We build standard welding cells and sell them through dealers to small fabrication shops.
We need a six-axis arc welding robot arm with wire feeder and torch. Cabinet, welding supply and wire drum are bought separately.

1. Volume is 2,000 arms a year, all alike. The price aim is €12,000 each, feeder and torch included.
2. Reach is 1,373 mm from the base's turning axis to the wrist centre.
3. Payload is 6 kg at the tool flange, torch included, with its centre up to 100 mm ahead of the flange and 80 mm off its axis.
4. Axis speeds from base to tool are 170, 190, 190, 370, 375 and 600°/s.
5. The arm swings through at least 300° about its base, on two-shift duty.
6. The wire tip returns to a taught point within ±0.15 mm.
7. The complete arm weighs no more than 190 kg, the limit of our assembly hoist.
8. It welds at 350 A and 60 % duty with 1.2 mm wire, fed at up to 15 m/min. Open-circuit voltage is 80 V and must not reach the arm.
9. It mates with four M16 bolts on a 260 mm square, tools to ISO 9409-1-40-4-M6, torch cables with M20 × 1.5 unions, and a cabinet giving 200 V three-phase, 24 V and 5 V.
10. If power fails, every axis holds. Positions survive a switched-off weekend.
11. A torch collision stops the arm. A replaced torch needs no new teaching.
12. A dealer's fitter changes any axis motor with hand tools, without parting two links.
13. It works from 0 to 45 °C amid spatter and grinding dust, and is shipped at down to −20 °C.
14. The maker is an established machine builder with machining, sheet-metal, welding, painting and assembly shops. Foundries, forges, moulders, extruders, gear cutters, electronics firms and catalogue suppliers are within reach.

# The design

## What the reach and payload demand

The shoulder sits 160 mm ahead of the turning axis. The upper arm is 560 mm long. The forearm line runs 130 mm above the elbow, with 640 mm to the wrist centre. Stretched out, that gives 160 + 560 + √(640² + 130²) = 1,373 mm.

The worst static case is the arm level and straight. I estimate 12 kg for the upper arm, 17 kg for the elbow with feeder, 6.5 kg for the forearm and 3.3 kg for the wrist with torch, all to be weighed. I add the full 6 kg as well, so the torch is counted twice.

- Shoulder: (12 × 0.28 + 17 × 0.60 + 6.5 × 1.00 + 3.3 × 1.30 + 6 × 1.43) × 9.81 = 323 N·m.
- Elbow: (17 × 0.04 + 6.5 × 0.44 + 3.3 × 0.74 + 6 × 0.87) × 9.81 = 110 N·m.
- Bend, and roll with the wrist bent square: (6 × 0.215 + 3.3 × 0.10) × 9.81 = 16 N·m.
- Twist: 6 × 0.08 × 9.81 = 4.7 N·m.

## Where motors, wire and cables go

| Question | Chosen | Loses, and why |
|---|---|---|
| Shoulder and elbow motors | On the axis, in open drums | Offset motors with belts add pulleys and covers, and a fitter must retension them |
| Bend and twist motors | In the forearm head, with belts | Motors at the elbow need nested shafts through the roll axis, whose cable sleeve has a 16 mm bore |
| Base harness | Up through a hollow first axis | An outside loop must follow 300° of swing amid spatter |
| Wire feeder | On the elbow housing | On the floor, the wire is pushed along the whole arm |
| Torch cable | Outside, on a support rod | Inside, the 19 mm cable and its unions need a much larger hollow wrist |

The feeder's place has a price. Feeder and torch add about 8 kg, or 8 × 0.56 × 9.81 = 44 N·m at the shoulder even at elbow distance. The shoulder drive can spare it.

## Six drives against their loads

A planetary gearbox with 3 arcminutes of play would let the wrist wander 1.2 mm at full reach. Axes 1 to 3 therefore get cycloidal reducers, and the wrist axes strain-wave units.

| Axis | Motor, total ratio | Static need, N·m | Rated / peak, N·m | Motor speed needed / limit, rpm |
|---|---|---|---|---|
| Turret | 750 W, 122:1 | inertia only | 350 / 1,000 | 3,457 / 4,000 |
| Shoulder | 1,200 W, 126:1 | 323 | 412 / 1,029 | 3,990 / 4,000 |
| Elbow | 600 W, 126:1 | 110 | 190 / 570 | 3,990 / 4,000 |
| Roll | 150 W, 75:1 | 16 | 25 / 56 | 4,625 / 5,000 |
| Bend | 100 W, 80:1 | 16 | 19 / 43 | 5,000 / 5,000 |
| Twist | 100 W, 50:1 | 4.7 | 11 / 23 | 5,000 / 5,000 |

The stretched arm has an estimated inertia of 43 kg·m² about the turret axis. At 1,000 N·m the turret reaches 170°/s in 2.97 × 43 / 1,000 = 0.13 s.

## Bolting steel reducers to aluminium links

Nine M10 screws join the shoulder reducer to the upper arm, three at 28 mm radius and six at 46 mm. At 38 kN each and a friction of 0.15, they carry 0.15 × 38,000 × (3 × 0.028 + 6 × 0.046) = 2,050 N·m, twice the peak torque.

A bare screw head would press on the casting with 38,000 / 106 = 358 MPa, which crushes A356. A 3 mm hard plate under each group of three spreads the load over about 840 mm², which gives 136 MPa.

The carrier's spigot centres the hub. An 8 mm dowel in a radial slot only clocks it.

## Stopping turret, shoulder and elbow

A 16 mm hardened pin in a urethane sleeve stands 151 mm from the axis. At peak torque it takes 1,000 / 0.151 = 6.6 kN. With the load about 12.5 mm above the base, bending is 6,600 × 12.5 / 402 = 205 MPa.

That is a push from rest. At full speed the arm brings 0.5 × 43 × 2.97² = 190 J, and the sleeve's 6 mm wall then passes on over 190 / 0.006 = 32 kN. A longer buffer, with pin and lug to suit, must be worked out; it may cost some of the 40° of swing in hand.

The elbow's pin is no better off: 0.5 × 7.6 × 3.32² = 42 J on a 3 mm sleeve wall makes 42 / 0.003 = 14 kN. Its buffer and the shoulder's 14 mm ones must be sized for full speed before release.

## Turning the harness without wearing it out

Seven leads and hoses of 5 to 15 mm pass the first axis. They fill 41 % of the 44 mm bore of the acetal bell mouths. A slack turn in the base lets 0.7 m of harness share the twist: 170 / 0.7 = 243° per metre, against 360° for robot cable.

A 28.5 mm hose takes the gas line and the arm's trunks through the upper arm to the elbow housing, where two junction blocks on the cover branch power and signals. The welding lead is clipped outside. Four wrist leads run through the hollow roll axis, which turns them 180° each way. Over the 0.32 m from sleeve to forearm head alone, that is 560° per metre, too much for the cable. Clips and slack must be laid out so that at least 180 / 360 = 0.5 m can twist.

## Feeding live wire

A 97 N spring on a 43 mm lever presses each roll 14 mm from its pivot: 97 × 43 / 14 = 298 N on the wire. The drive turns at 1,600°/s, or 267 rpm. Through 26 and 34 teeth and a 30 mm rolling diameter, the wire runs at 267 × 26/34 × π × 0.030 = 19 m/min.

Frame and rolls are at welding voltage. Acetal pads 4 mm thick, bushes and a pilot ring part them from bracket, gearbox and gas valve. The feed pinion is glass-filled nylon, so the motor shaft stays dead.

## Materials and processes at 2,000 a year

Mass in the base and turret costs the drives no lifting torque, so these are iron. Beyond the shoulder, iron would weigh 2.7 times as much as aluminium for the same walls. The volume pays for permanent dies there.

| Pieces | Material | Process and what it asks |
|---|---|---|
| Base, turret | Cast iron | Sand casting; 1.5 to 2° draft on most walls, 2 mm stock on most milled faces |
| Upper arm, elbow housing, forearm, wrist body | A356 | Gravity die casting round sand cores |
| Feeder frame | A356 | Gravity die casting, all pockets open to one side |
| Wrist covers | A380 | Die casting, 2.5 mm walls |
| Rear housing, hatch, covers, motor and warning plates | Mild steel, aluminium sheet | Laser cutting, some bending |
| Feeder bracket, post | S355 | Laser cutting, three bends |
| Gears, shafts, flange | 16MnCr5, C45 | Turning; gears hobbed and hardened |
| Torch holder and clamp, gear case | 6061-T6 | Milling from block |
| Torch and wire parts | Copper, brass, laminate | Turning, bending, milling |
| Pads, bell mouths, bushes | Acetal | Laser cutting, turning, moulding |
| Gaskets, bungs | NBR, foam | Die cutting |

The price aim decides two things. The turret's rear housing is welded from 2 mm sheet instead of being another casting. Bend and twist share motor type, motor plate, pulleys and cover, and the two mitre shafts and quills are alike.

Motors with brakes and encoders, reducers, bearings, belts, seals, collision switch and feeder motor are bought.

## Building it and getting back in

1. Press the guide tube into the base. Lower the turret with its reducer over it, then add motor 1.
2. Fit the shoulder reducer and motor, then the upper arm.
3. Build the elbow housing with drives 3 and 4 on a bench, and bolt it on.
4. Build wrist and forearm on a bench, and bolt them on.
5. Pull the harness, grease, and close the covers.
6. Add feeder, support rod, switch and torch. Set each axis at its 6 mm notches.

Motors 2 and 3 come out of their open drums. The others lie behind screwed covers. Two lithium cells behind a gasketed hatch keep the encoders' turn counts.

## Check against the brief

| Need | Verdict |
|---|---|
| Price €12,000 | Not costed; quotes and shop hours must be added up before release; sheet housing, shared wrist parts and permanent dies serve it |
| Reach | Met, 1,373 mm |
| Payload 6 kg | Met statically on all axes; tightest is bend, 16 of 19 N·m |
| Speeds | Within the motors' speed limits; to be tested under full load, as bend then needs 16 × 6.5 = 104 W from a 100 W motor, before losses. A servo motor can give this for the 260 / 375 = 0.7 s of a full sweep. Twist can lose 375 / 50 = 7.5°/s while bend runs at full speed; alone it reaches its 600°/s, and axis speeds are stated for one axis at a time |
| Swing 300° | Met, 340° |
| Two-shift duty | To be tested; base harness twist is 243° per metre, but the wrist leads first need more free length |
| Return within ±0.15 mm | To be tested |
| Mass 190 kg | Met, 169 kg estimated |
| 350 A, 60 % duty | To be tested for heating |
| Wire 15 m/min | Met, 19 m/min |
| 80 V kept off the arm | Insulated throughout; to be tested with dust |
| Interfaces | Met: 18 mm holes for M16 on a 260 mm square, four M6 on a 40 mm circle, M20 × 1.5 unions, sockets for 200 V, 24 V and 5 V |
| Holding and memory | Brakes on all six axes; holding torque and battery life to be tested |
| Collision and torch change | Switch fitted; stopping distance against its travel to be tested; collar and key locate the torch, return to be tested |
| Motor change | No links parted; to be tested whether the rear housing moves back far enough on its cables to free motor 1, and whether a wrist motor's lead can be drawn through the roll axis past the others |
| Climate and dust | To be tested |

Weak spots:

- Shoulder, elbow, bend and twist have almost no speed in reserve. If one falls short under load, it needs a more powerful motor or, where torque is in hand, a lower ratio.
- Removing a shoulder or elbow motor removes its brake, so the arm must be propped first. A screwed warning plate beside each of these motors says so.
- The outside torch cable can snag. Its free length and the support rod's shape are still to be settled over the full travel of roll, bend and twist.
- The feeder guard covers the rolls from the front only; the live frame is open above for loading wire. A hinged insulating hood must enclose frame, rolls and the bare brass at inlet and torch socket; its room round the tension knobs and gas valve has to be worked out.
- Most cut edges on the castings and bracket are drawn square, and must be broken in the shop.

## No shipping with short buffers and a bare feeder

The model that follows still lacks stop buffers sized for full speed on turret, shoulder and elbow, and the feeder hood. Both hold up release because people can be hurt.

design.py (build123d, millimetres) builds the pieces and their assembly, and ends with product, the parts list, where each made piece names the folder of its shop programs. Its other words: bodies: what moves as one, the first standing still; joins: how the copies of a body hold; joints: a tree, each at 0 in the pose drawn; stops: copies that meet at the end of a range; couples: gears, screws, belts and cables; springs: their two ends; cables: drawn only; order: each copy with the way it comes from, and how far; show: about six seconds of the product at work; stands: false if it is held, hung or bolted down; mounted: what a wall, door or bench holds; yearly: how many are made in a year; spec: the ratings, loads, sizes and flows of such a product; drives: what moves each axis; tools: tool points with their payload. Part 1 of 6:

FILE: design.py
"""Six-axis arc welding robot, 6 kg payload and 1373 mm reach, with wire feeder and torch."""

from collections import namedtuple
from functools import cache
from math import acos, atan2, cos, degrees, dist, pi, radians, sin, sqrt, tan

from build123d import *


# ---------------------------------------------------------------- kinds of feature

# A side is the way a face looks ("+Y"); "at" is its place on that axis; points give the other two coordinates.
Recess = namedtuple("Recess", "name side at corners r height cored lead", defaults=(0, 0))  # milled down to "at"
Holes = namedtuple("Holes", "name side at points d depth kind through pitch funnel", defaults=("drill", True, None, 0))
Flats = namedtuple("Flats", "name side at across count height")  # for a spanner, milled down to "at"
Round = namedtuple("Round", "outside inside edge grooves bore_grooves", defaults=((), 0.4, (), ()))  # (diameter, z) with z rising; edge break; (diameter, z, width)
Gear = namedtuple("Gear", "module teeth start end shift", defaults=(0,))
Motor = namedtuple("Motor", "square flange stator brake length pilot circle screw shaft reach")
Cycloid = namedtuple("Cycloid", "flange spigot carrier front back end length case_holes case_screw out_holes out_screw")


def ring(circle, count, first=0, centre=(0, 0)):
    """Points evenly spaced on a pitch circle."""
    turns = [radians(first + 360 * k / count) for k in range(count)]
    return tuple((centre[0] + circle / 2 * cos(a), centre[1] + circle / 2 * sin(a)) for a in turns)


def corners(u0, u1, v0, v1):
    return ((u0, v0), (u1, v0), (u1, v1), (u0, v1))


def steps(start, *lands):
    """A stepped outline from z = start: each land is (diameter, z where it ends)."""
    ends = [start] + [z for _, z in lands]
    return [p for (d, z), before in zip(lands, ends) for p in ((d, before), (d, z))]


def bore(name, side, floor, d, height, centre=(0, 0), cored=0, lead=0):
    return Recess(name, side, floor, (centre,), d / 2, height, cored, lead)


def trios(inner, outer, first):
    """Three groups of three screws, between the cranks of a cycloidal reducer."""
    return tuple(ring(d, 1, first + 120 * k + a)[0] for k in range(3) for d, a in ((inner, 0), (outer, -14), (outer, 14)))


# ---------------------------------------------------------------- links and pose

SHOULDER_X, SHOULDER_Z = 160, 450
UPPER_ARM, ELBOW_RISE, FOREARM, WRIST = 560, 130, 640, 100
LEAN, DROOP, ROLL, BEND, TWIST = 13, 39, 0, 23, -115  # axes 2 to 6, from upright, level and straight
SHOULDER, ELBOW, ROLL_LINE = (SHOULDER_X, SHOULDER_Z), (0, UPPER_ARM), (0, ELBOW_RISE)
SHOULDER_RANGE, ELBOW_RANGE, OVERTRAVEL = (-90, 155), (-180, 85), 2

DRAFT, STOCK, LEAD = 2, 2, 0.5  # on castings; machining stock; lead-in of seats
EDGE_BREAK = 0.3
SLIP, TIGHT, BACKLASH = 0.04, 0.02, 0.1  # off a spigot; on a bearing journal; off a tooth
FLOAT = 0.5  # a bearing is tight (k5) on its shaft only; where it steadies a reducer, its outer ring has this much end play in its H7 seat
PITCH = {2: 0.4, 3: 0.5, 4: 0.7, 5: 0.8, 6: 1, 8: 1.25, 10: 1.5, 12: 1.75, 14: 2, 16: 2, 20: 2.5}
GLAND_PITCH, PLUG_PITCH = 1.5, 1

# ---------------------------------------------------------------- bought drives

TURRET_MOTOR = Motor(100, 10, 68, 95, 115, 95, 115, 8, 16, 45)
SHOULDER_MOTOR = Motor(100, 10, 86, 113, 135, 95, 115, 8, 16, 45)
ELBOW_MOTOR = Motor(80, 8, 70, 96, 118, 70, 90, 5, 16, 39)
ROLL_MOTOR = Motor(40, 5, 64, 83, 99, 30, 46, 4, 8, 25)
WRIST_MOTOR = Motor(40, 5, 51, 70, 86, 30, 46, 4, 8, 18)  # ordered with a short shaft
PILOT_HEIGHT, KEY, KEY_TOP, KEYWAY_TOP = 2.5, 5, 10, 10.3  # key DIN 6885 5 x 5
MOTOR_PLUGS = (30, 54)  # behind the flange
SMALL_KEY, SMALL_KEY_TOP, SMALL_KEYWAY_TOP = 3, 5.2, 5.4  # key 3 x 3 on all 8 mm shafts; a set screw on the key takes up its play

TURRET_RV = Cycloid(222, 182, 150, 26, 44, 58, 68, ring(204, 8, 22.5), 8, ring(120, 9), 10)
SHOULDER_RV = Cycloid(159, 136, 118, 22, 42, 58, 64, ring(147, 16, 11.25), 6, trios(56, 92, 25), 10)
ELBOW_RV = Cycloid(133, 113, 94, 22, 40, 54, 60, ring(123, 16, 11.25), 5, trios(43, 72, 90), 8)
RV_LIP, O_CORD, O_DEPTH, O_WIDTH, O_FROM_FLANGE = 8, 2, 1.6, 3, 7
MOTOR_SEAL_IN, MOTOR_SEAL_CORD, MOTOR_SEAL_GAP = 50, 2.5, 2  # all O-rings are squeezed 20 %
SMALL_CORD, SMALL_O_DEPTH, SMALL_O_WIDTH = 1.5, 1.2, 2
INPUT_GEAR_END, HUB_DOWEL, HUB_DOWEL_DEPTH = 30, 8, 12
HUB_SLOT_PLAY, HUB_SLOT_DEPTH = 1.5, 9  # the spigot centres each hub; the carrier's dowel only clocks it, in a radial slot


def motor_holes(motor, centre=(0, 0)):
    return ring(motor.circle, 4, 45, centre)


def motor_seat(motor, side, at, centre=(0, 0)):
    """Pilot bore of a motor, with the seat of the O-ring that shuts the grease room under it."""
    out = int(side[0] + "1")
    floor = PILOT_HEIGHT + MOTOR_SEAL_GAP
    return [bore("motor pilot", side, at - 3 * out, motor.pilot, 3, centre, lead=LEAD), bore("motor seal seat", side, at - floor * out, MOTOR_SEAL_IN + 2 * MOTOR_SEAL_CORD, floor - 3, centre)]


def hub_dowel(rv, outward=0):
    """Between two groups of screws, opposite the first."""
    u, v = rv.out_holes[0]
    return ring(0.6 * rv.carrier + 2 * outward, 1, degrees(atan2(-v, -u)))[0]


def zero_notch(side, face, root, angle, centre=(0, 0), depth=4):
    """Each axis has a 6 mm notch in both its links; a setting key lies in the two at the axis's reference."""
    return Recess("zero notch", side, face - depth * int(side[0] + "1"), ring(2 * root + 6, 1, angle, centre) + ring(2 * root + 18, 1, angle, centre), 3, depth)


def grease_port(side, at, centre, depth, rise):
    """Spot face and M10 x 1 port for a DIN 908 plug."""
    return [bore("plug seat", side, at, 18, rise, centre)] * (rise > 0) + [Holes("grease port", side, at, [centre], 10, depth, "tap", True, PLUG_PITCH)]


# ---------------------------------------------------------------- base

FOOT, FOOT_T, FLOOR_BOLTS = 310, 28, corners(-130, 130, -130, 130)  # four M16
BASE_D, BASE_TOP, BASE_ROOM_D, BASE_WELL_D = 280, 215, 226, 236
DECK_UNDER, DECK = 150, 174
LUG_OUTLINE, LUG_HALF = [(110, -STOCK), (196, -STOCK), (191, 172), (166, BASE_TOP + STOCK), (110, BASE_TOP + STOCK)], 26
STOP_AT, STOP_PIN_DEPTH = (151, 0), 30  # a hardened pin in a urethane sleeve, met at 173 degrees each way
PORT_X, PORT_HALF, PORT_TOP, PORT_Z = -160, 80, 146, 76  # connector box
PORT_WINDOW, PORT_T = corners(-42, 42, PORT_Z - 32, PORT_Z + 32), 4
PORT_SCREWS = corners(-63, 63, PORT_Z - 51, PORT_Z + 51)
POWER_AT, SIGNAL_AT, WELD_AT, GAS_AT = (-24, 91), (32, 96), (28, 48), (-32, 44)
POWER_FLANGE, POWER_FLANGE_T, POWER_HOLES = 57.2, 3.2, corners(-22.2, 22.2, -22.2, 22.2)  # MS3102 shell 32
HARNESS_D, HARNESS_REACH, BASE_CLIP, BASE_CLIP_Z = 35, 28, (-84, -28), 90
TUBE_FLANGE_T, TUBE_TOP = 4, 296
TUBE_TIGHT, TUBE_SUNK = 0.1, 0.2  # the tube's flange is pressed in below the deck, so that the reducer's carrier seats on the base alone
CARRIER_BORE, TUBE_D, TUBE_BORE, TUBE_FLANGE_D, TUBE_WAY = 60, 55, 50, 68, 58
BASE_EARTH_AT = (-30, 32)
TUBE_GROOVE = (CARRIER_BORE - 2 * O_DEPTH, DECK + 6, O_WIDTH)
BARB, BARB_ROOM, BARB_NECK, BARB_GROOVE_W = 0.35, 0.2, 6, 6  # each bell mouth is pressed in until its barb lies in a groove of the tube
BARB_GROOVE_AT = BARB_NECK - BARB_ROOM + BARB_GROOVE_W / 2
BARB_GROOVES = [(TUBE_BORE + 2 * (BARB + BARB_ROOM), z, BARB_GROOVE_W) for z in (DECK - TUBE_FLANGE_T + BARB_GROOVE_AT, TUBE_TOP - BARB_GROOVE_AT)]
GUIDE_TUBE = Round(steps(DECK - TUBE_FLANGE_T, (TUBE_FLANGE_D + TUBE_TIGHT, DECK - TUBE_SUNK), (CARRIER_BORE - 2 * SLIP, DECK + 11), (TUBE_D, TUBE_TOP)), steps(DECK - TUBE_FLANGE_T, (TUBE_BORE, TUBE_TOP)), 0.8, [TUBE_GROOVE], BARB_GROOVES)
BELL_NECK = (TUBE_BORE + 0.1, -BARB_NECK / 2, BARB_NECK)
BELL_MOUTH = Round([(TUBE_BORE - LEAD, -14), *steps(-8, (TUBE_BORE + 2 * BARB, 0), (TUBE_D - 1, 8))], [(48, -14), (44, -12), (44, 0), (46, 5), (50, 8)], grooves=[BELL_NECK])  # the harness bears on these, clear of the steel
BASE_CUTS = [
    Recess("foot face", "-Z", 0, corners(-160, 190, -150, 150), 14, STOCK + 1),
    bore("screw seat", "-Z", DECK_UNDER, 144, STOCK + 1),
    Recess("rim face", "+Z", BASE_TOP, ((0, 0), (32, 0)), 140, STOCK + 1, 200),
    bore("reducer seat", "+Z", DECK, TURRET_RV.carrier, 4, lead=LEAD),
    bore("tube seat", "+Z", DECK - TUBE_FLANGE_T, TUBE_FLANGE_D, TUBE_FLANGE_T, lead=LEAD),
    bore("cable way", "+Z", DECK_UNDER - 1, CARRIER_BORE, 21),
    zero_notch("+Z", BASE_TOP, 124, 135),
    Holes("earth screw", "-Z", DECK_UNDER, [BASE_EARTH_AT], 4, 10, "tap", False),
    Holes("carrier screws", "+Z", DECK, TURRET_RV.out_holes, 11, DECK - DECK_UNDER),
    Holes("stop pin", "+Z", BASE_TOP, [STOP_AT], 16, STOP_PIN_DEPTH, "ream", False),
    Holes("floor bolts", "-Z", 0, FLOOR_BOLTS, 18, FOOT_T),
    Holes("floor dowels", "-Z", 0, [(-90, 138), (90, -138)], 10, FOOT_T, "ream"),
    Recess("plate face", "-X", PORT_X, corners(-74, 74, 0, 138), 12, 5),
    Holes("plate screws", "-X", PORT_X, PORT_SCREWS, 5, 10, "tap", False),
]
DRAINS = [Holes("drains", "+Z", DECK + 4, ring(180, 4, 45), 8, 30)]  # they also hold the casting on the mill
BASE_CLIP_HOLES = [Holes("harness clip", "-Z", BASE_CLIP_Z, [BASE_CLIP], 6, 12, "tap", False)]
PORT_CUTS = [
    Holes("screws", "-X", PORT_X - PORT_T, PORT_SCREWS, 5.5, PORT_T, "laser"),
    Holes("power socket", "-X", PORT_X - PORT_T, [POWER_AT], 48.5, PORT_T, "laser"),
    Holes("power socket screws", "-X", PORT_X - PORT_T, [(POWER_AT[0] + u, POWER_AT[1] + v) for u, v in POWER_HOLES], 4, PORT_T, "tap"),
    Holes("signal and welding sockets", "-X", PORT_X - PORT_T, [SIGNAL_AT, WELD_AT], 25, PORT_T, "tap", True, GLAND_PITCH),
    Holes("gas coupling", "-X", PORT_X - PORT_T, [GAS_AT], 12, PORT_T, "tap", True, GLAND_PITCH),
]

# ---------------------------------------------------------------- turret

TURRET_Z = DECK + TURRET_RV.back
SKIRT_R, SKIRT_TOP, SKIRT_CROWN = 130, 270, 82
MOTOR_DECK, SPINE_TOP, SPINE_HALF, SPINE_WALL, SPINE_REAR = 292, 456, 54, 10, -140
SPINE = [(SPINE_REAR, 236), (90, 236), (150, SPINE_TOP), (30, SPINE_TOP), (-30, MOTOR_DECK + 5), (SPINE_REAR, MOTOR_DECK + 5)]
COLUMN = [(232, -14, 124, 94), (270, -4, 126, 82), (310, 12, 131, 68), (350, 32, 150, 58), (390, 54, 186, 56), (430, 76, 214, 50)]  # z, rear, front, half width
BARREL_D, BARREL_RIM, DRUM_END, DRUM_BORE = 184, -60, 66, 160
OUTPUT_Y = -92  # both main reducers meet the upper arm here
SHOULDER_FACE, SHOULDER_MOTOR_Y, MOTOR_WALL = OUTPUT_Y + SHOULDER_RV.back, -3, 20
CENTRE_TEETH, PINION_TEETH = Gear(1.5, 90, 246, 258), Gear(1.5, 24, 245, 259)
PINION_AT = (-CENTRE_TEETH.module * (CENTRE_TEETH.teeth + PINION_TEETH.teeth) / 2, 0)
GEAR_ROOF, GEAR_BEARING_Z, SEAL_Z, SLEEVE_TOP, SLEEVE_D, GEAR_SCREWS, GEAR_SCREW_Z = 261, 262, 275, 248, 92, ring(82, 6), 253
CENTRE_GEAR = Round(steps(246, (138, 258), (70, GEAR_BEARING_Z), (65 + TIGHT / 2, 271.5)), steps(246, (SLEEVE_D, SLEEVE_TOP), (TUBE_WAY, 271.5)))
CENTRE_GEAR_CUTS = [*(bore("head seat", "+Z", GEAR_SCREW_Z, 8, 5, p) for p in GEAR_SCREWS), Holes("screws", "+Z", GEAR_SCREW_Z, GEAR_SCREWS, 4.5, 5)]
TURRET_PINION = Round(steps(245, (39, 259), (30, 280)), steps(245, (16, 280)))
EYE_BOLTS, EYE_SEAT, HOOD_SCREWS = [(46, -40), (46, 40)], SPINE_TOP - 3, [(-108, 281), (-13, 316), (23, 412)]
HOOD_HALF, HOOD_TOP, HOOD_HOLE = SPINE_HALF + 1, SPINE_TOP + 1.5, 6  # the rear housing sits on milled pads, clear of the raw casting
TURRET_CLIP, TURRET_CLIP_Y = (44, 345), -18.5
FEED_RIB_W, FEED_RIB_H = 26, 10  # a rib inside the wall feeds the clip's boss from the deck as the iron freezes
HATCH_FACE, HATCH_AT, HATCH_T = 86, (68, 320), 3  # battery hatch on the far side
HATCH_GASKET_T, HATCH_Y = 1.5, HATCH_FACE + 1.2
HATCH_WINDOW = corners(HATCH_AT[0] - 25, HATCH_AT[0] + 25, HATCH_AT[1] - 30, HATCH_AT[1] + 30)
DRUM_WAY, DRUM_WAY_Y, DRUM_WAY_R = [(66, 402), (104, 422)], (6, 42), 15  # cable way into the open drum, shut by a bung
DRUM_LEADS = [(11, 18), (5, 33)]  # diameter, y
HATCH_SCREWS = corners(HATCH_AT[0] - 34, HATCH_AT[0] + 34, HATCH_AT[1] - 41, HATCH_AT[1] + 41)
BOARD_W, BOARD_H, BOARD_T, BOARD_HOLES, STANDOFF = 56, 66, 1.6, corners(-24, 24, -29, 29), 8
BOARD_R, BOARD_PLUGS = 4, {"trunk": (24, 8.5), "turret": (-24, -16), "shoulder": (24, -16.5), "arm": (-24, 9)}
CELLS_X, CELL_PEGS = (-9, 9), [(-6, -23.25), (6, 23.25)]  # two AA holders, which are loaded from above
TURRET_CUTS = [
    Recess("foot face", "-Z", TURRET_Z, ((0, 0),), SKIRT_R + 4, STOCK + 1, 160),
    bore("reducer seat", "-Z", TURRET_Z + 20, TURRET_RV.spigot, 20, cored=172, lead=1),
    bore("gear room", "-Z", GEAR_ROOF, 150, 23, cored=0),
    bore("bearing seat", "-Z", GEAR_BEARING_Z + 10 + FLOAT, 85, 11 + FLOAT, lead=LEAD),
    bore("seal seat", "-Z", SEAL_Z + 8, 70, 11 - FLOAT, lead=LEAD),
    bore("tube way", "-Z", MOTOR_DECK + 7, TUBE_WAY, 16),
    zero_notch("-Z", TURRET_Z, 124, 135),
    Recess("motor deck", "+Z", MOTOR_DECK, corners(-134, -44, -50, 50), 11, 6),
    *motor_seat(TURRET_MOTOR, "+Z", MOTOR_DECK, PINION_AT),
    bore("pinion room", "+Z", 235, 46, 54, PINION_AT),
    Holes("turret motor screws", "+Z", MOTOR_DECK, motor_holes(TURRET_MOTOR, PINION_AT), 8, 18, "tap", False),
    *(bore("eye bolt seat", "+Z", EYE_SEAT, 24, 4, p) for p in EYE_BOLTS),
    Holes("eye bolts", "+Z", EYE_SEAT, EYE_BOLTS, 8, 15, "tap", False),
    bore("barrel rim", "-Y", BARREL_RIM, BARREL_D + 4, STOCK + 1, SHOULDER, 120),
    bore("flange seat", "-Y", SHOULDER_FACE, SHOULDER_RV.flange + 3, SHOULDER_FACE - BARREL_RIM, SHOULDER, 120),
    zero_notch("-Y", BARREL_RIM, 86, -60, SHOULDER),
    bore("reducer seat", "-Y", SHOULDER_MOTOR_Y - MOTOR_WALL, SHOULDER_RV.spigot, 27, SHOULDER, lead=1),
    Holes("case screws", "-Y", SHOULDER_FACE, [(SHOULDER_X + u, SHOULDER_Z + v) for u, v in SHOULDER_RV.case_holes], 6, 12, "tap", False),
    Holes("case screws", "-Z", TURRET_Z, TURRET_RV.case_holes, 8, 14, "tap", False),
    bore("drum rim", "+Y", DRUM_END, BARREL_D, STOCK + 1, SHOULDER, 140),
    bore("motor face", "+Y", SHOULDER_MOTOR_Y, 144, STOCK + 1, SHOULDER),
    *motor_seat(SHOULDER_MOTOR, "+Y", SHOULDER_MOTOR_Y, SHOULDER),
    bore("shaft way", "+Y", SHOULDER_MOTOR_Y - MOTOR_WALL - 1, 44, MOTOR_WALL - 2, SHOULDER),
    Holes("shoulder motor screws", "+Y", SHOULDER_MOTOR_Y, motor_holes(SHOULDER_MOTOR, SHOULDER), 8, 12, "tap", False),
    Recess("hatch face", "+Y", HATCH_FACE, HATCH_SCREWS, 12, STOCK + 3),
    Holes("hatch screws", "+Y", HATCH_FACE, HATCH_SCREWS, 5, 10, "tap", False),
]
for side, y in (("+Y", HOOD_HALF), ("-Y", -HOOD_HALF)):
    TURRET_CUTS += [bore("housing pad", side, y, 22, STOCK + 1, p) for p in HOOD_SCREWS]
    TURRET_CUTS += [Holes("low housing screw", side, y, HOOD_SCREWS[:1], 5, 11, "tap", False), Holes("housing screws", side, y, HOOD_SCREWS[1:], 5, SPINE_WALL + 2, "tap")]
TURRET_CLIP_HOLES = [Holes("harness clip", "+Y", TURRET_CLIP_Y, [TURRET_CLIP], 6, 12, "tap", False)]
SKIRT_HOLES = [Holes("clamping holes", "-Z", TURRET_Z - STOCK, ring(238, 2, 62) + ring(238, 2, 118), 8, 42)]
TURRET_PORTS = [("-Y", -92, (52, 250), 44, 30), ("+Y", 92, (52, 250), 44, 30), ("+Z", SHOULDER_Z + 88, (SHOULDER_X, -28.5), 21, 5), ("+Y", SHOULDER_MOTOR_Y, (SHOULDER_X, SHOULDER_Z - 61), MOTOR_WALL + STOCK, 0)]
TURRET_CUTS += [cut for port in TURRET_PORTS for cut in grease_port(*port)]

HOOD_T, HOOD_R, HOOD_FOOT, HOOD_REAR, HOOD_SEAM = 2, 10, 272, SPINE_REAR - 1, -118
HOOD_FRONT, LID_FRONT = (-18, 48), 32  # front edge at its foot and top
HOSE_OUT, LEAD_OUT, GLAND_D, GLAND_BORE = (-20, 432), (23, 432), 32, 26
NAME_PLATE, NAME_T = corners(-112, -44, 396, 436), 1
NAME_SCREWS = corners(-110, -46, 398, 434)
WARNING_PLATE, HOOD_WARNING_AT = corners(-23, 23, -12, 12), (-20, 430)  # printed "Prop the arm before removing the shoulder or elbow motor: its brake comes out too"
WARNING_HOLES = lambda centre: [(centre[0] + u, centre[1]) for u in (-22, 22)]
HATCH_CUTS = [
    Holes("screws", "-Y", HATCH_Y, HATCH_SCREWS, 5.5, HATCH_T, "laser"),
    Holes("standoffs", "-Y", HATCH_Y, [(HATCH_AT[0] + u, HATCH_AT[1] + v) for u, v in BOARD_HOLES], 4.2, HATCH_T),
]

# ---------------------------------------------------------------- upper arm

LOW_HUB_R, TOP_HUB_R, FRONT_R, BACK_R = 92, 77, 600, 5000
ARM_INNER, ARM_PARTING, ARM_SLOPE, ARM_EDGE, ARM_WALL = -62, -73, 14, 12, 8
CROWN = [(-116, -110), (-116, 20), (-144, 165), (-144, 400), (-116, 520), (-116, 660)]  # y, z of the outer face
HUB_FACE, HUB_SEAT, SCOOP_PRINT = -113, -103, -166
LOW_SCOOP, TOP_SCOOP = [(0, 0, 70), (-22, 134, 22)], [(0, UPPER_ARM, 53), (-32, 438, 21)]
LEAD_CLIPS = [(-36, 196), (-40, 374)]
ARM_PADS, ARM_PAD_Y = [((-36, 136), (-6, 136)), ((-42, 444), (-12, 444))], ARM_INNER - 0.8  # for the user's fittings
ARM_COVER_SCREWS, ARM_COVER_Y, ARM_COVER_T = corners(-64, 4, 232, 332), ARM_INNER - 3, 1.5  # sunk with its screws, over a hand hole to the hose
HUB_PLATE_T = 3  # a hard plate under each group of screws keeps their load on the casting under 140 MPa


def hub_cuts(rv, centre, head):
    """Seats for a reducer's case and carrier, the three pockets of its screws and the slot for its dowel."""
    *holes, near, far = [(centre[0] + u, centre[1] + v) for u, v in (*rv.out_holes, hub_dowel(rv, -HUB_SLOT_PLAY), hub_dowel(rv, HUB_SLOT_PLAY))]
    return [
        bore("flange room", "+Y", -78, rv.flange + 4, 17, centre, rv.carrier - 12),
        bore("case room", "+Y", -86, rv.spigot + 3, 8, centre, rv.carrier - 12),
        bore("carrier seat", "+Y", OUTPUT_Y, rv.carrier, 6, centre, lead=LEAD),
        *(Recess("screw pocket", "-Y", HUB_SEAT, tuple(holes[k:k + 3]), head, 11) for k in (0, 3, 6)),
        Holes("carrier screws", "+Y", OUTPUT_Y, holes, rv.out_screw + 1, OUTPUT_Y - HUB_SEAT),
        Recess("dowel slot", "+Y", OUTPUT_Y - HUB_SLOT_DEPTH, (near, far), (HUB_DOWEL + SLIP) / 2, HUB_SLOT_DEPTH),
    ]


ARM_CUTS = [
    Holes("clip screws", "-Y", CROWN[2][0], LEAD_CLIPS, 5, ARM_WALL, "tap"),
    *hub_cuts(SHOULDER_RV, (0, 0), 10.5),
    *hub_cuts(ELBOW_RV, ELBOW, 8.5),
    zero_notch("+Y", ARM_INNER, 86, -60),
    zero_notch("+Y", ARM_INNER, 71, 180, ELBOW),
    Recess("cover seat", "+Y", ARM_COVER_Y, ARM_COVER_SCREWS, 6.5, ARM_INNER - ARM_COVER_Y),
    Recess("hand hole", "+Y", ARM_INNER - ARM_WALL - 1, corners(-46, -14, 250, 314), 12, ARM_WALL - 2),
    Holes("cover screws", "+Y", ARM_COVER_Y, ARM_COVER_SCREWS, 3, ARM_WALL - 3, "tap"),
]
ARM_PAD_HOLES = [Holes("pad threads", "+Y", ARM_PAD_Y, [p for pad in ARM_PADS for p in pad], 6, ARM_WALL, "tap")]

# Overtravel stops, met 2 degrees past each end of the range.
# Shoulder: a buffer on each flank of the arm is squeezed along its screw against a lug cast on the turret.
BUFFER_D, BUFFER_T, BUFFER_SEAT, BUFFER_AT = 28, 14, 3, (-80, 100)
BUFFER_FACES = {"-X": -94, "+X": 70}
STOP_LUG_Y, STOP_LUG_R = -96, 6
BUFFER_HOLES = [Holes("buffer screw", side, x, [BUFFER_AT], 6, 15, "tap", False) for side, x in BUFFER_FACES.items()]
# Elbow: a hardened pin in a urethane sleeve meets two radial faces of the housing
STOP_FACE, ELBOW_STOP_R, ELBOW_STOP_ANGLE, ELBOW_BUFFER_D, ELBOW_PIN_DEPTH = ARM_INNER + 0.5, 86.5, -45, 18, 24
ELBOW_STOP = ring(2 * ELBOW_STOP_R, 1, ELBOW_STOP_ANGLE, ELBOW)[0]
ARM_CUTS += [Holes("stop pin", "+Y", STOP_FACE, [ELBOW_STOP], 12, ELBOW_PIN_DEPTH, "ream", False)]

# ---------------------------------------------------------------- elbow housing

BOX_REAR, BOX_FRONT, BOX_HALF, BOX_BOTTOM, BOX_TOP, BOX_WALL = -58, 116, 60, 75, 184, 6
NOSE_D, NOSE_X = 106, 126
ELBOW_D, ELBOW_DRUM_END, ELBOW_DRUM_BORE = 152, 64, 132
CHIN, CHIN_HALF = [(0, 0, 70), (106, 32, 18), (106, 96, 14), (-40, 96, 14)], 41
ELBOW_FACE, ELBOW_MOTOR_Y, ELBOW_WALL = OUTPUT_Y + ELBOW_RV.back, -11, 16
SHOULDER_PLUGS, ELBOW_PLUGS = ([y + z for z in MOTOR_PLUGS] for y in (SHOULDER_MOTOR_Y, ELBOW_MOTOR_Y))
HOSE_IN, HOSE_FACE = (100, 57), -39
DRUM_WINDOW, DRUM_WINDOW_R, BUNG_Z, BUNG_T, BUNG_SLIT = corners(-10, 26, 14, 42), 8, 69, 12, 1
ROLL_WALL, ROLL_FACE, ROLL_OUT, ROLL_BEARING_X = 76, 84, 112, 116
ROLL_SCREWS, ROLL_OUT_SCREWS, ROLL_POSTS = ring(81, 8, 22.5), ring(56, 8), ring(58, 4)[1:]
ROLL_TEETH, SMALL_TEETH = Gear(1, 39, 0, 8), Gear(1, 26, 0, 8)
ROLL_MOTOR_AT = ((ROLL_TEETH.teeth + SMALL_TEETH.teeth) / 2, 0)
ROLL_MOTOR_X, ROLL_REAR, ROLL_GEAR_X, GEAR_SET_Z, ROLL_SHAFT, ROLL_KEY_TOP = 44, 74, 69, 12.5, 28, 15.2
ROLL_WHEEL = Round(steps(0, (41, 8), (35, 10)), steps(0, (ROLL_SHAFT, 10)), 0.3)
SMALL_PINION = Round(steps(0, (28, 8), (19, 17)), steps(0, (8, 17)), 0.3)

# The roll gears run in grease, in one block that is piloted on the reducer and holds motor, shaft seal and cable sleeve
CASE_T, CASE_PILOT, CASE_SEAL_Z, SLEEVE_SEAT, SLEEVE_OUT = ROLL_REAR - ROLL_MOTOR_X, 46, 17, 20, 19
CASE_PORTS = ring(46, 4, 45)[1:3]
GEAR_CASE_CUTS = [
    bore("motor seal seat", "+Z", CASE_T - SMALL_O_DEPTH, ROLL_MOTOR.pilot + 2 * SMALL_O_WIDTH, SMALL_O_DEPTH, ROLL_MOTOR_AT),
    bore("pinion room", "+Z", 3.5, ROLL_MOTOR.pilot, CASE_T - SMALL_O_DEPTH - 3.5, ROLL_MOTOR_AT, lead=0.3),
    bore("sleeve seat", "+Z", CASE_SEAL_Z + 3, SLEEVE_SEAT, CASE_T - CASE_SEAL_Z - 3, lead=LEAD),
    Holes("motor screws", "+Z", CASE_T, motor_holes(ROLL_MOTOR, ROLL_MOTOR_AT), 4, 8.5, "tap", False),
    Holes("screws", "+Z", CASE_T, ROLL_POSTS, 4.5, CASE_T),
    Holes("grease ports", "+Z", CASE_T, CASE_PORTS, 10, 12, "tap", False, PLUG_PITCH),
    bore("reducer seal seat", "-Z", SMALL_O_DEPTH, CASE_PILOT + 2 * SMALL_O_WIDTH, SMALL_O_DEPTH),
    bore("wheel room", "-Z", CASE_SEAL_Z, CASE_PILOT, CASE_SEAL_Z - SMALL_O_DEPTH, lead=0.3),
    bore("shaft seal seat", "-Z", CASE_SEAL_Z + 4, 32, 4, lead=0.3),
    bore("shaft room", "-Z", CASE_SEAL_Z + 5, 27, 1),
]
CABLE_SLEEVE = Round(steps(ROLL_MOTOR_X - 3, (24, ROLL_MOTOR_X), (SLEEVE_SEAT + 0.1, 51.5), (SLEEVE_OUT, 116)), steps(ROLL_MOTOR_X - 3, (16, 116)), 0.5)  # its far end runs in the roll hub
DRUM_EARTH_AT, EARTH_LUG_T, LOCK_WASHER_T = (49, 0), 0.8, 0.5
JUNCTIONS, JUNCTION_SIZE, JUNCTION_SCREWS = [(18, 94), (14, 160)], (44, 18, 16), [(-15, 0), (15, 0)]  # power, signals; they come out with the cover
COVER_T, COVER_SCREWS, FEEDER_PLUG_AT, GAS_OUT_AT = 4, corners(-50, 50, 86, 173), (-19, 108), (-26, 146)
BRACKET_SCREWS, FOOT_SCREWS = corners(-36, 24, -16, 24), corners(62, 100, -16, 16)
SIDE_PADS = [((x, 100), (x, 140)) for x in (-20, 62)]  # on the far side
SIDE_HOLES, CHIN_HOLE = [(4, 112), (48, 134)], (73, 42)
ELBOW_WARNING_AT = (21, 120)  # between the side pads, and lower than these
ELBOW_PORTS = [("-X", -72, (-32.5, 0), 17, 5), ("-Z", -72, (0, -32.5), 17, 5)]
ELBOW_DEEP_HOLES = [Holes("reducer screws", "+X", ROLL_FACE, [(u, ELBOW_RISE + v) for u, v in ROLL_SCREWS], 4, ROLL_FACE - ROLL_WALL, "tap")]
ELBOW_DEEP_HOLES += [Holes("motor screws", "+Y", ELBOW_MOTOR_Y, motor_holes(ELBOW_MOTOR), 5, 9.5, "tap", False), Holes("earth screw", "+Y", ELBOW_MOTOR_Y, [DRUM_EARTH_AT], 4, 8.5, "tap", False)]
ELBOW_CUTS = [
    bore("barrel rim", "-Y", BARREL_RIM, ELBOW_D, STOCK + 1, cored=96),
    bore("flange seat", "-Y", ELBOW_FACE, ELBOW_RV.flange + 2, ELBOW_FACE - BARREL_RIM, cored=96),
    bore("reducer seat", "-Y", ELBOW_MOTOR_Y - ELBOW_WALL, ELBOW_RV.spigot, 25, lead=1),
    Holes("case screws", "-Y", ELBOW_FACE, ELBOW_RV.case_holes, 5, 13.5, "tap", False),
    bore("gland seat", "-Y", HOSE_FACE, GLAND_D + 11, BOX_HALF + HOSE_FACE, HOSE_IN),
    zero_notch("-Y", BARREL_RIM, 71, 180),
    Holes("hose gland", "-Y", HOSE_FACE, [HOSE_IN], GLAND_D, 8, "tap", True, GLAND_PITCH),
    *(bore("spot face", "-Y", 1 - BOX_HALF, 16, 2, p) for p in SIDE_HOLES),
    Holes("side threads", "-Y", 1 - BOX_HALF, SIDE_HOLES, 6, 7, "tap"),
    Holes("chin thread", "-Y", -CHIN_HALF, [CHIN_HOLE], 6, 9, "tap"),
    bore("drum rim", "+Y", ELBOW_DRUM_END, ELBOW_D, STOCK + 1, cored=116),
    bore("motor face", "+Y", ELBOW_MOTOR_Y, 116, STOCK + 1),
    *motor_seat(ELBOW_MOTOR, "+Y", ELBOW_MOTOR_Y),
    bore("shaft way", "-Y", ELBOW_MOTOR_Y - 3, 44, ELBOW_WALL - 3),
    Holes("pad threads", "+Y", BOX_HALF + 5, [p for pad in SIDE_PADS for p in pad], 6, 12, "tap"),
    Holes("warning plate screws", "+Y", BOX_HALF, WARNING_HOLES(ELBOW_WARNING_AT), 3, BOX_WALL, "tap"),
    bore("nose face", "+X", NOSE_X, NOSE_D + 4, STOCK + 1, ROLL_LINE, 60),
    bore("bearing seat", "+X", ROLL_BEARING_X - FLOAT, 95, NOSE_X - ROLL_BEARING_X + FLOAT, ROLL_LINE, 80, LEAD),
    zero_notch("+X", NOSE_X, 49.5, -45, ROLL_LINE),
    bore("reducer face", "+X", ROLL_FACE, 91, ROLL_BEARING_X - ROLL_FACE, ROLL_LINE, 60),
    bore("reducer pilot", "+X", ROLL_WALL - 1, 70, 9, ROLL_LINE, 60, LEAD),
    Recess("cover face", "-X", BOX_REAR, corners(-52, 52, 84, 178), 12, 5),
    Holes("cover screws", "-X", BOX_REAR, COVER_SCREWS, 4, 10, "tap", False),
    Recess("top face", "+Z", BOX_TOP, corners(-58, 108, -50, 50), 11, 2 * STOCK),
    Holes("bracket screws", "+Z", BOX_TOP, BRACKET_SCREWS, 6, 12, "tap"),
    Holes("rod foot screws", "+Z", BOX_TOP, FOOT_SCREWS, 6, 15, "tap"),
    *(cut for port in ELBOW_PORTS for cut in grease_port(*port)),
]

# ---------------------------------------------------------------- forearm

TUBE_START, HEAD_LENGTH = 140, 200
TUBE_END = FOREARM - HEAD_LENGTH
ROOT_SCREWS, SEAM_SCREWS, TUBE_FLANGE = ring(90, 4), ring(84, 4), 12
ROOT_DOWEL, SEAM_DOWEL, DOWEL, DOWEL_DEPTH = ring(88, 1, 45), ring(80, 1, 45), 4, 6
ROLL_HUB = Round(steps(ROLL_OUT - 3, (44 - SLIP, ROLL_OUT), (75 + TIGHT / 2, NOSE_X), (80, NOSE_X + 1.5), (104, TUBE_START)), steps(ROLL_OUT - 3, (SLEEVE_OUT + 0.3, 122), (66, 136), (74, TUBE_START)), LEAD)
ROLL_HUB_CUTS = [
    Holes("reducer screws", "+Z", 122, ROLL_OUT_SCREWS, 4.5, 10),
    Holes("tube screws", "+Z", TUBE_START, ROOT_SCREWS, 6, 12.5, "tap"),
    Holes("tube dowel", "+Z", TUBE_START, ROOT_DOWEL, DOWEL, DOWEL_DEPTH, "ream", False),
    zero_notch("+Z", TUBE_START, 49.5, -45, depth=13),
]
TUBE_FLANK = [(102, 154), (92, 190), (83, 235), (78, 300), (75, 380), (75, 405), (81, 420), (94, TUBE_END - TUBE_FLANGE + 2)]  # diameter, place
TUBE_ROOM = [(62, TUBE_START - 40), (62, 160), (68, 185), (68, 280), (63, 380), (56, 425), (56, TUBE_END + 40)]
TUBE_SPIGOTS = (74 - 2 * SLIP, 66 - 2 * SLIP, 3)  # at the root, at the head, height
SIDES = ("+X", "+Y", "-X", "-Y")
TUBE_CUTS = [
    Holes("root screws", "-Z", TUBE_START, ROOT_SCREWS, 6.6, TUBE_FLANGE),
    Holes("seam screws", "+Z", TUBE_END, SEAM_SCREWS, 5.5, TUBE_FLANGE),
    Holes("root dowel", "-Z", TUBE_START, ROOT_DOWEL, DOWEL, DOWEL_DEPTH, "ream"),
    Holes("seam dowel", "+Z", TUBE_END, SEAM_DOWEL, DOWEL, DOWEL_DEPTH, "ream"),
    *(Recess("root screw flute", s, 39.5 * int(s[0] + "1"), corners(-5, 5, TUBE_START + TUBE_FLANGE + 3, 290), 3, 13) for s in SIDES),
    *(Recess("seam screw flute", s, 37 * int(s[0] + "1"), corners(-4.5, 4.5, 392, TUBE_END - TUBE_FLANGE - 3), 3, 11) for s in SIDES),
]

HEAD_R, HEAD_HALF, HEAD_ENDS, CHEEK, FORK_HALF = 48, 48, ((-132, 0), (0, 0)), 40, 33
FORK = [(-54, -8), (-101, -64), (70, -64), (70, 64), (-101, 64), (-54, 8)]
BEND_MOTOR_AT, TWIST_MOTOR_AT = (-93, 0), (-138, 0)  # belts of 276 and 366
PLATE_T, PLATE_EAR, PLATE_SLIDE = 4, 29, 1.2
MOTOR_WINDOW = corners(-155, -76, -17, 17)
CHEEK_SCREWS, CHEEK_BORE = ring(66, 6, 30), 58
COVER_SCALLOPS = [((-66, 0), -90), ((-66, 0), 90), (HEAD_ENDS[1], 0), (HEAD_ENDS[0], 135), (HEAD_ENDS[0], -135)]  # from the middle line, toward
WRIST_COVER_SCREWS = [ring(84, 1, angle, centre)[0] for centre, angle in COVER_SCALLOPS]


def plate_screws(at):
    return [(at[0], -PLATE_EAR), (at[0], PLATE_EAR)]


def cheek_cuts(side, motor_at):
    way = int(side[0] + "1")
    return [
        Recess("cover face", side, way * HEAD_HALF, HEAD_ENDS, HEAD_R + 1, STOCK + 1, 60),
        Recess("belt room", side, way * CHEEK, HEAD_ENDS, 38, HEAD_HALF - CHEEK),
        Recess("motor window", side, way * (CHEEK - 9), MOTOR_WINDOW, 6, 9, 30),
        Holes("flange screws", side, way * CHEEK, CHEEK_SCREWS, 3, CHEEK - FORK_HALF, "tap"),
        Holes("plate screws", side, way * CHEEK, plate_screws(motor_at), 4, 8, "tap"),
        Holes("cover screws", side, way * HEAD_HALF, WRIST_COVER_SCREWS, 4, 8, "tap", False),
    ]


HEAD_CUTS = [
    *cheek_cuts("-Y", BEND_MOTOR_AT),
    *cheek_cuts("+Y", TWIST_MOTOR_AT),
    bore("both cheek seats", "+Y", -CHEEK - 1, CHEEK_BORE, 2 * CHEEK + 1, lead=LEAD),
    bore("seam face", "-X", -HEAD_LENGTH, 100, STOCK + 1, cored=40),
    bore("tube seat", "-X", 4 - HEAD_LENGTH, 66, 4, cored=40, lead=LEAD),
    Holes("seam screws", "-X", -HEAD_LENGTH, SEAM_SCREWS, 5, 9.5, "tap", False),
    Holes("seam dowel", "-X", -HEAD_LENGTH, SEAM_DOWEL, DOWEL, DOWEL_DEPTH, "ream", False),
    zero_notch("+Y", HEAD_HALF, 44, -90, depth=16),  # the bend's reference is 90 degrees down
]
GASKET_T, GASKET_GAP = 1.5, 1  # spacers stop the cover when the foam is squeezed by a third
COVER_HEIGHT, COVER_WALL, COVER_EDGE, COVER_SEAT = 14, 2.5, 12, 3

PULLEY_D, BELT_T, BELT_W, BELT_Z, PULLEY_SET_Z = 27.9, 1.3, 6, 50.5, 53.5  # HTD 3M, 30 teeth
PULLEY_TEETH, PULLEY_GROOVE, PULLEY_FACE = 30, (1.9, 1.3), (49.8, 57.2)  # round grooves: width, depth
PULLEY_SIDES = (48.8, 58.2)
PULLEY = Round(steps(48, (20, PULLEY_SIDES[0]), (32, PULLEY_FACE[0]), (PULLEY_D, PULLEY_FACE[1]), (32, PULLEY_SIDES[1]), (20, 59)), steps(48, (8, 59)), 0.2)
PLAIN_PULLEY = PULLEY._replace(outside=steps(48, (20, PULLEY_SIDES[0]), (PULLEY_D, PULLEY_SIDES[1]), (20, 59)))  # the motor's pulley guides the belt, which slides onto this one from the side

# ---------------------------------------------------------------- wrist

WRIST_D, WRIST_HALF, COLLAR_D, COLLAR_END, TWIST_FACE, TWIST_OUT = 62, 27, 70, 79, 70, 90
MITRE_TEETH, MITRE_BACK, MITRE_SET_Z, QUILL_END, SHAFT_END = 20, 21, 16, 43, 58
QUILL_SCREWS, BEND_OUT_SCREWS, TWIST_SCREWS, TWIST_OUT_SCREWS = ring(37, 4, 45), ring(21, 6), ring(54, 6, 30), ring(35, 8, 22.5)
QUILL_GROOVE = (30 - 2 * SMALL_O_DEPTH, 24, SMALL_O_WIDTH)
MITRE_QUILL = Round(steps(MITRE_BACK, (30 - SLIP, WRIST_HALF), (44, 31), (28, 35), (25 + TIGHT / 2, QUILL_END)), steps(MITRE_BACK, (16, 26.05), (14, 37.95), (16, QUILL_END)), 0.3, [QUILL_GROOVE])
QUILL_CUTS = [Holes("screws", "+Z", 31, QUILL_SCREWS, 3.4, 4)]
MITRE_SHAFT = Round([*steps(8, (8 - TIGHT, MITRE_BACK - 1)), *steps(MITRE_BACK, (8 + TIGHT / 4, 26), (10, 38), (8 + TIGHT / 4, QUILL_END)), *steps(QUILL_END + 1, (8 - TIGHT, SHAFT_END))], edge=0.3)
SHAFT_KEYS, KEY_STRAIGHT = (15, 52.5), 5  # middles of two keys 3 x 3 x 8
SHAFT_CUTS = [Recess("key seat", "+X", SMALL_KEY_TOP - SMALL_KEY, ((0, z - KEY_STRAIGHT / 2), (0, z + KEY_STRAIGHT / 2)), SMALL_KEY / 2, 1.8) for z in SHAFT_KEYS]
WAVE_SCREW, WAVE_SEAT = 2, 74  # an end screw clamps the twist's wave generator to its shaft, whose bearings take its thrust both ways
SHAFT_END_HOLES = [Holes("end screw", "+Z", SHAFT_END, [(0, 0)], WAVE_SCREW, 5, "tap", False)]
BEARING_CAP = Round(steps(35, (CHEEK_BORE - SLIP, CHEEK), (74, 45)), steps(35, (37, 42 + FLOAT), (34, 45)))
CAP_CUTS = [Holes("screws", "+Z", 45, CHEEK_SCREWS, 3.4, 5)]
GEAR_FLOOR, WRIST_PLATE, BEND_DOWEL = -18, (29, 8, 2), ring(22, 1, 90)
WRIST_PORTS = [("-X", -29, (0, 0), 16, 4), ("-Z", -29, (0, 0), 16, 4)]
WRIST_CUTS = [
    bore("reducer side", "-Y", -WRIST_HALF, 66, 8),
    bore("reducer pilot", "-Y", 2 - WRIST_HALF, 30, 2, lead=0.3),
    bore("quill side", "+Y", WRIST_HALF, 66, 8),
    bore("gear room", "+Y", GEAR_FLOOR, 30, WRIST_HALF - GEAR_FLOOR, lead=LEAD),
    zero_notch("+Y", 32, 42, 0),
    zero_notch("+X", COLLAR_END, 32.5, 0),
    *(cut for port in WRIST_PORTS for cut in grease_port(*port)),
    Holes("reducer dowel", "-Y", 2 - WRIST_HALF, BEND_DOWEL, 3, 7, "ream"),
    Holes("reducer screws", "-Y", 2 - WRIST_HALF, BEND_OUT_SCREWS, 4.5, 7),
    Holes("datum hole", "-Y", 2 - WRIST_HALF, [(0, 0)], 8, 10, "ream"),
    Holes("quill screws", "+Y", WRIST_HALF, QUILL_SCREWS, 3, 7, "tap", False),
    bore("collar face", "+X", COLLAR_END, COLLAR_D + 4, STOCK + 1),
    bore("reducer seat", "+X", TWIST_FACE, 62, COLLAR_END - TWIST_FACE, lead=LEAD),
    bore("quill face", "+X", 33, 45, TWIST_FACE - 33),
    bore("quill relief", "+X", 28.5, 29, 4.5),
    bore("quill seat", "+X", 5, 25 + SLIP, 23.5, lead=0.3),
    Holes("reducer screws", "+X", TWIST_FACE, TWIST_SCREWS, 3, 7, "tap", False),
]
WRIST_DEEP_HOLES = [Holes("quill screws", "+X", 33, QUILL_SCREWS, 3, 7, "tap", False)]
TOOL_SCREWS, TOOL_PIN, TOOL_WEB = ring(40, 4, 45), ring(40, 1, 90), 94  # ISO 9409-1-40-4-M6
FLANGE_SEAT, FLANGE_DOWEL = WRIST - 4, ring(35, 1, -90)  # its own screws lie sunk, outside the centring bore
TOOL_FLANGE = Round(steps(TWIST_OUT - 1.5, (50, WRIST)), steps(TWIST_OUT - 1.5, (44, TWIST_OUT), (0, TOOL_WEB), (25, WRIST)))  # its web shuts the reducer's grease room
FLANGE_CUTS = [
    Holes("tool screws", "+Z", WRIST, TOOL_SCREWS, 6, WRIST - TWIST_OUT, "tap"),
    Holes("tool pin", "+Z", WRIST, TOOL_PIN, 6, 6.2, "ream", False),
    *(bore("head seat", "+Z", FLANGE_SEAT, 6, WRIST - FLANGE_SEAT, p) for p in TWIST_OUT_SCREWS),
    Holes("reducer screws", "+Z", FLANGE_SEAT, TWIST_OUT_SCREWS, 3.4, FLANGE_SEAT - TWIST_OUT),
    Holes("reducer dowel", "+Z", WRIST, FLANGE_DOWEL, DOWEL, WRIST - TWIST_OUT, "ream"),
    zero_notch("+Z", WRIST, 23, 0),
]

# ---------------------------------------------------------------- torch

SENSOR_END, HOLDER_T, TORCH_OFFSET, HANDLE_D, CLAMP_GAP, CLAMP_HALF = 126, 22, 85, 38, 1, 31
HOLDER_SCREWS, CLAMP_SCREWS, CAP_SEAT = ring(44, 4), [(-25, HOLDER_T / 2), (25, HOLDER_T / 2)], 12
HOLDER_PILOT, HOLDER_DOWEL, HANDLE_KEY_DEPTH, TORCH_PIN_DEPTH = 25, ring(50, 1, 22.5), 4, 8.5
HOLDER_CUTS = [
    bore("switch pilot", "-Z", 4, HOLDER_PILOT, 4, lead=LEAD),
    Holes("switch dowel", "-Z", 0, HOLDER_DOWEL, DOWEL, DOWEL_DEPTH, "ream", False),
    Holes("torch pin", "+Y", TORCH_OFFSET - HANDLE_D / 2 + LEAD, [(0, HOLDER_T / 2)], DOWEL, TORCH_PIN_DEPTH + LEAD, "ream", False),
    *(bore("head seat", "+Z", HOLDER_T - 6, 10, 6, p) for p in HOLDER_SCREWS),
    Holes("screws", "+Z", HOLDER_T - 6, HOLDER_SCREWS, 5.5, HOLDER_T - 6),
    Holes("clamp screws", "+Y", TORCH_OFFSET - CLAMP_GAP, CLAMP_SCREWS, 5, 9, "tap", False),
]
CLAMP_CUTS = [*(Recess("head seat", "+Y", CAP_SEAT, ((u, v), (1.3 * u, v)), 5, 15) for u, v in CLAMP_SCREWS), Holes("screws", "+Y", CAP_SEAT, CLAMP_SCREWS, 5.5, CAP_SEAT - CLAMP_GAP)]
NECK_D, NECK_WALL, NECK_START, NECK_STRAIGHT, NECK_R, NECK_ANGLE, NECK_END = 16, 3.5, 202, 32, 60, 35, 46
NECK_SEAT, NECK_THREAD, NECK_TAPPED = -12, 10, 12  # the diffuser screws into the neck and seats on its end face
# Each union of the torch cable seats on the end of its spigot, which passes the current and shuts the gas way; its mouth stays clear
UNION_SEAT, UNION_MOUTH, UNION_GAP, PLUG_DEPTH = 91, 104, 0.5, 15
TORCH_HANDLE = Round([(30, UNION_MOUTH + UNION_GAP), *steps(120, (43, SENSOR_END), (HANDLE_D, 182)), (27, 216)], steps(UNION_MOUTH + UNION_GAP, (22, 216)))  # collar and key slot fix the tool point
HANDLE_CUTS = [Recess("key slot", "-Y", HANDLE_KEY_DEPTH - HANDLE_D / 2, tuple((0, SENSOR_END + HOLDER_T / 2 + z) for z in (-2, 0.2)), (DOWEL + TIGHT) / 2, HANDLE_KEY_DEPTH)]
TORCH_STEM = Round(steps(UNION_SEAT, (20, 106), (22 + 3 * TIGHT, 214)), steps(UNION_SEAT, (12, NECK_START), (NECK_D + 0.1, 214)))
DIFFUSER = Round(steps(-22, (NECK_THREAD, NECK_SEAT), (23, -8), (20, 12), (14, 30)), steps(-22, (6.2, 17.5), (5, 19), (6, 27), (6.4, 30)), 0.3, [(8.6, NECK_SEAT - 0.8, 1.6)])
DIFFUSER_FLATS = [Flats("spanner flats", "+Z", 22, 12, 2, 8)]
DIFFUSER_CUTS = [Holes("gas holes", side, 7, [(0, 16)], 2.5, 14) for side in ("+X", "+Y")]
INSULATOR = Round(steps(-17, (29, 2), (26, 12)), steps(-17, (23.4, -8), (20.4, 1), (20, 12)), 0.3)
NOZZLE = Round([(29, 2), (29, 36), (19, 60)], [*steps(2, (26.4, 5.5), (26, 14.5), (25, 18), (23, 36)), (16, 60)], 0.3)

TIP_BORE, TIP_FUNNEL = 1.3, 4.2  # a 60 degree funnel leads the wire from the liner into the bore
CONTACT_TIP = Round([(6, 22), (6, 30), (8, 30), (8, 50), (5, 57)], [(TIP_FUNNEL, 22), *steps(22 + (TIP_FUNNEL - TIP_BORE) / 2 / tan(radians(30)), (TIP_BORE, 57))], 0.2)
TIP_FLATS = [Flats("spanner flats", "+Z", 44, 7, 2, 13)]
STICK_OUT = 72

# ---------------------------------------------------------------- wire feeder and cable support

BRACKET_T, BRACKET_R, BRACKET_KNEE, BRACKET_TILT, BRACKET_TAB, BRACKET_LENGTH = 6, 10, -68, 20, 106, 234
BRACKET_SIDES = (-42, 50)  # the near web leaves the feeder lead 6 mm clear of the passing upper arm
WEB_TOP, WEB_FOOT = -BRACKET_T - BRACKET_R, -34
NEAR_WEB = [(-14, WEB_TOP), (-BRACKET_LENGTH, WEB_TOP), (-BRACKET_LENGTH, WEB_FOOT), (-114, WEB_FOOT), (-90, -100), (-38, -92)]
WEB_HOLES, WEB_HOLE_D = [(-94, -44), (-60, -44)], 9
FAR_WEB = [*NEAR_WEB[:3], (-20, WEB_FOOT)]
FEEDER_X, PAD_T, FRAME_HALF, FRAME_FOOT, FRAME_TOP, FRAME_BACK, FRAME_DEPTH, FRAME_WALL = -72, 4, 60, -68, 42, 12, 40, 14
WIRE_Y, FRAME_SCREWS, PAD_MARGIN = 25, [(-20, 16), (20, 16)], 10
POST_Y = WIRE_Y + PAD_T
FEED_TEETH = Gear(1, 34, 0, 8)
FEED_ROLLS, FEED_DRIVE = [(-24, -15), (24, -15)], (0, -33)
MOULDED_PINION = Round([(13.6, 0), (13.9, 6), (18.3, 6), (18.6, 0), *SMALL_PINION.outside[:2], (16.3, 8), (16, 16)], steps(0, (8, 16)), 0)  # cored out under its teeth
ARM_PIVOT, ARM_ROLL, ARM_TIP, ARM_T, ARM_PLAY, ROD_X = (10, 29), (24, 11.6), (56, 31), 9.8, 0.1, 53
ARM_Y, ARM_TOP, LEDGE, KNOB_Z = FRAME_BACK + ARM_PLAY + ARM_T / 2, 37, 9.5, 55
ROD_PIVOT, ROD_LENGTH = (ROD_X, 17), 60  # each rod swings out of its fork, and keeps its setting
# The frame carries the welding current; motor, valve, guard and bracket are insulated from it
GEARBOX_EARS, VALVE_SCREWS, FUSE_AT = [(-36, -58), (36, -58), (0, 12)], [(11, -50), (27, -50)], (50, -40)
PILOT_RING = Round(steps(-PAD_T, (28 - SLIP, 5)), steps(-PAD_T, (22, 5)), 0.3)
FEED_D, FEED_WIDTH, ROLL_BUSH = 30.8, 19.8, (12 + 2 * TIGHT, 8, 16)
GROOVE_Z, GROOVE_ANGLE, GROOVE_FLOOR, GROOVE_DEPTH = WIRE_Y - FRAME_BACK - ARM_PLAY, 40, 0.6, 1.3  # the 1.2 wire wedges in the vee and stands 0.2 proud
FEED_ROLL = Round(steps(0, (36, 8), (FEED_D, FEED_WIDTH)), steps(0, (12, FEED_WIDTH)), 0.3)
GUIDE_HALF, GUIDE_T, GUIDE_SCREWS, GUIDE_WIRE = 10.5, 18, [(-5, 4.5), (5, 4.5)], (0, WIRE_Y - FRAME_BACK)  # between the rolls
GUIDE_CUTS = [Holes("screws", "+Z", GUIDE_T, [(u, -v) for u, v in GUIDE_SCREWS], 3.2, GUIDE_T), Holes("wire way", "-X", -GUIDE_HALF, [GUIDE_WIRE], 2, 2 * GUIDE_HALF, funnel=4.6)]
GUARD_T, GUARD, GUARD_SCREWS = 3, corners(-53, 53, -56, 24), [(-53, -25), (53, -25)]  # over the rolls, on the far side
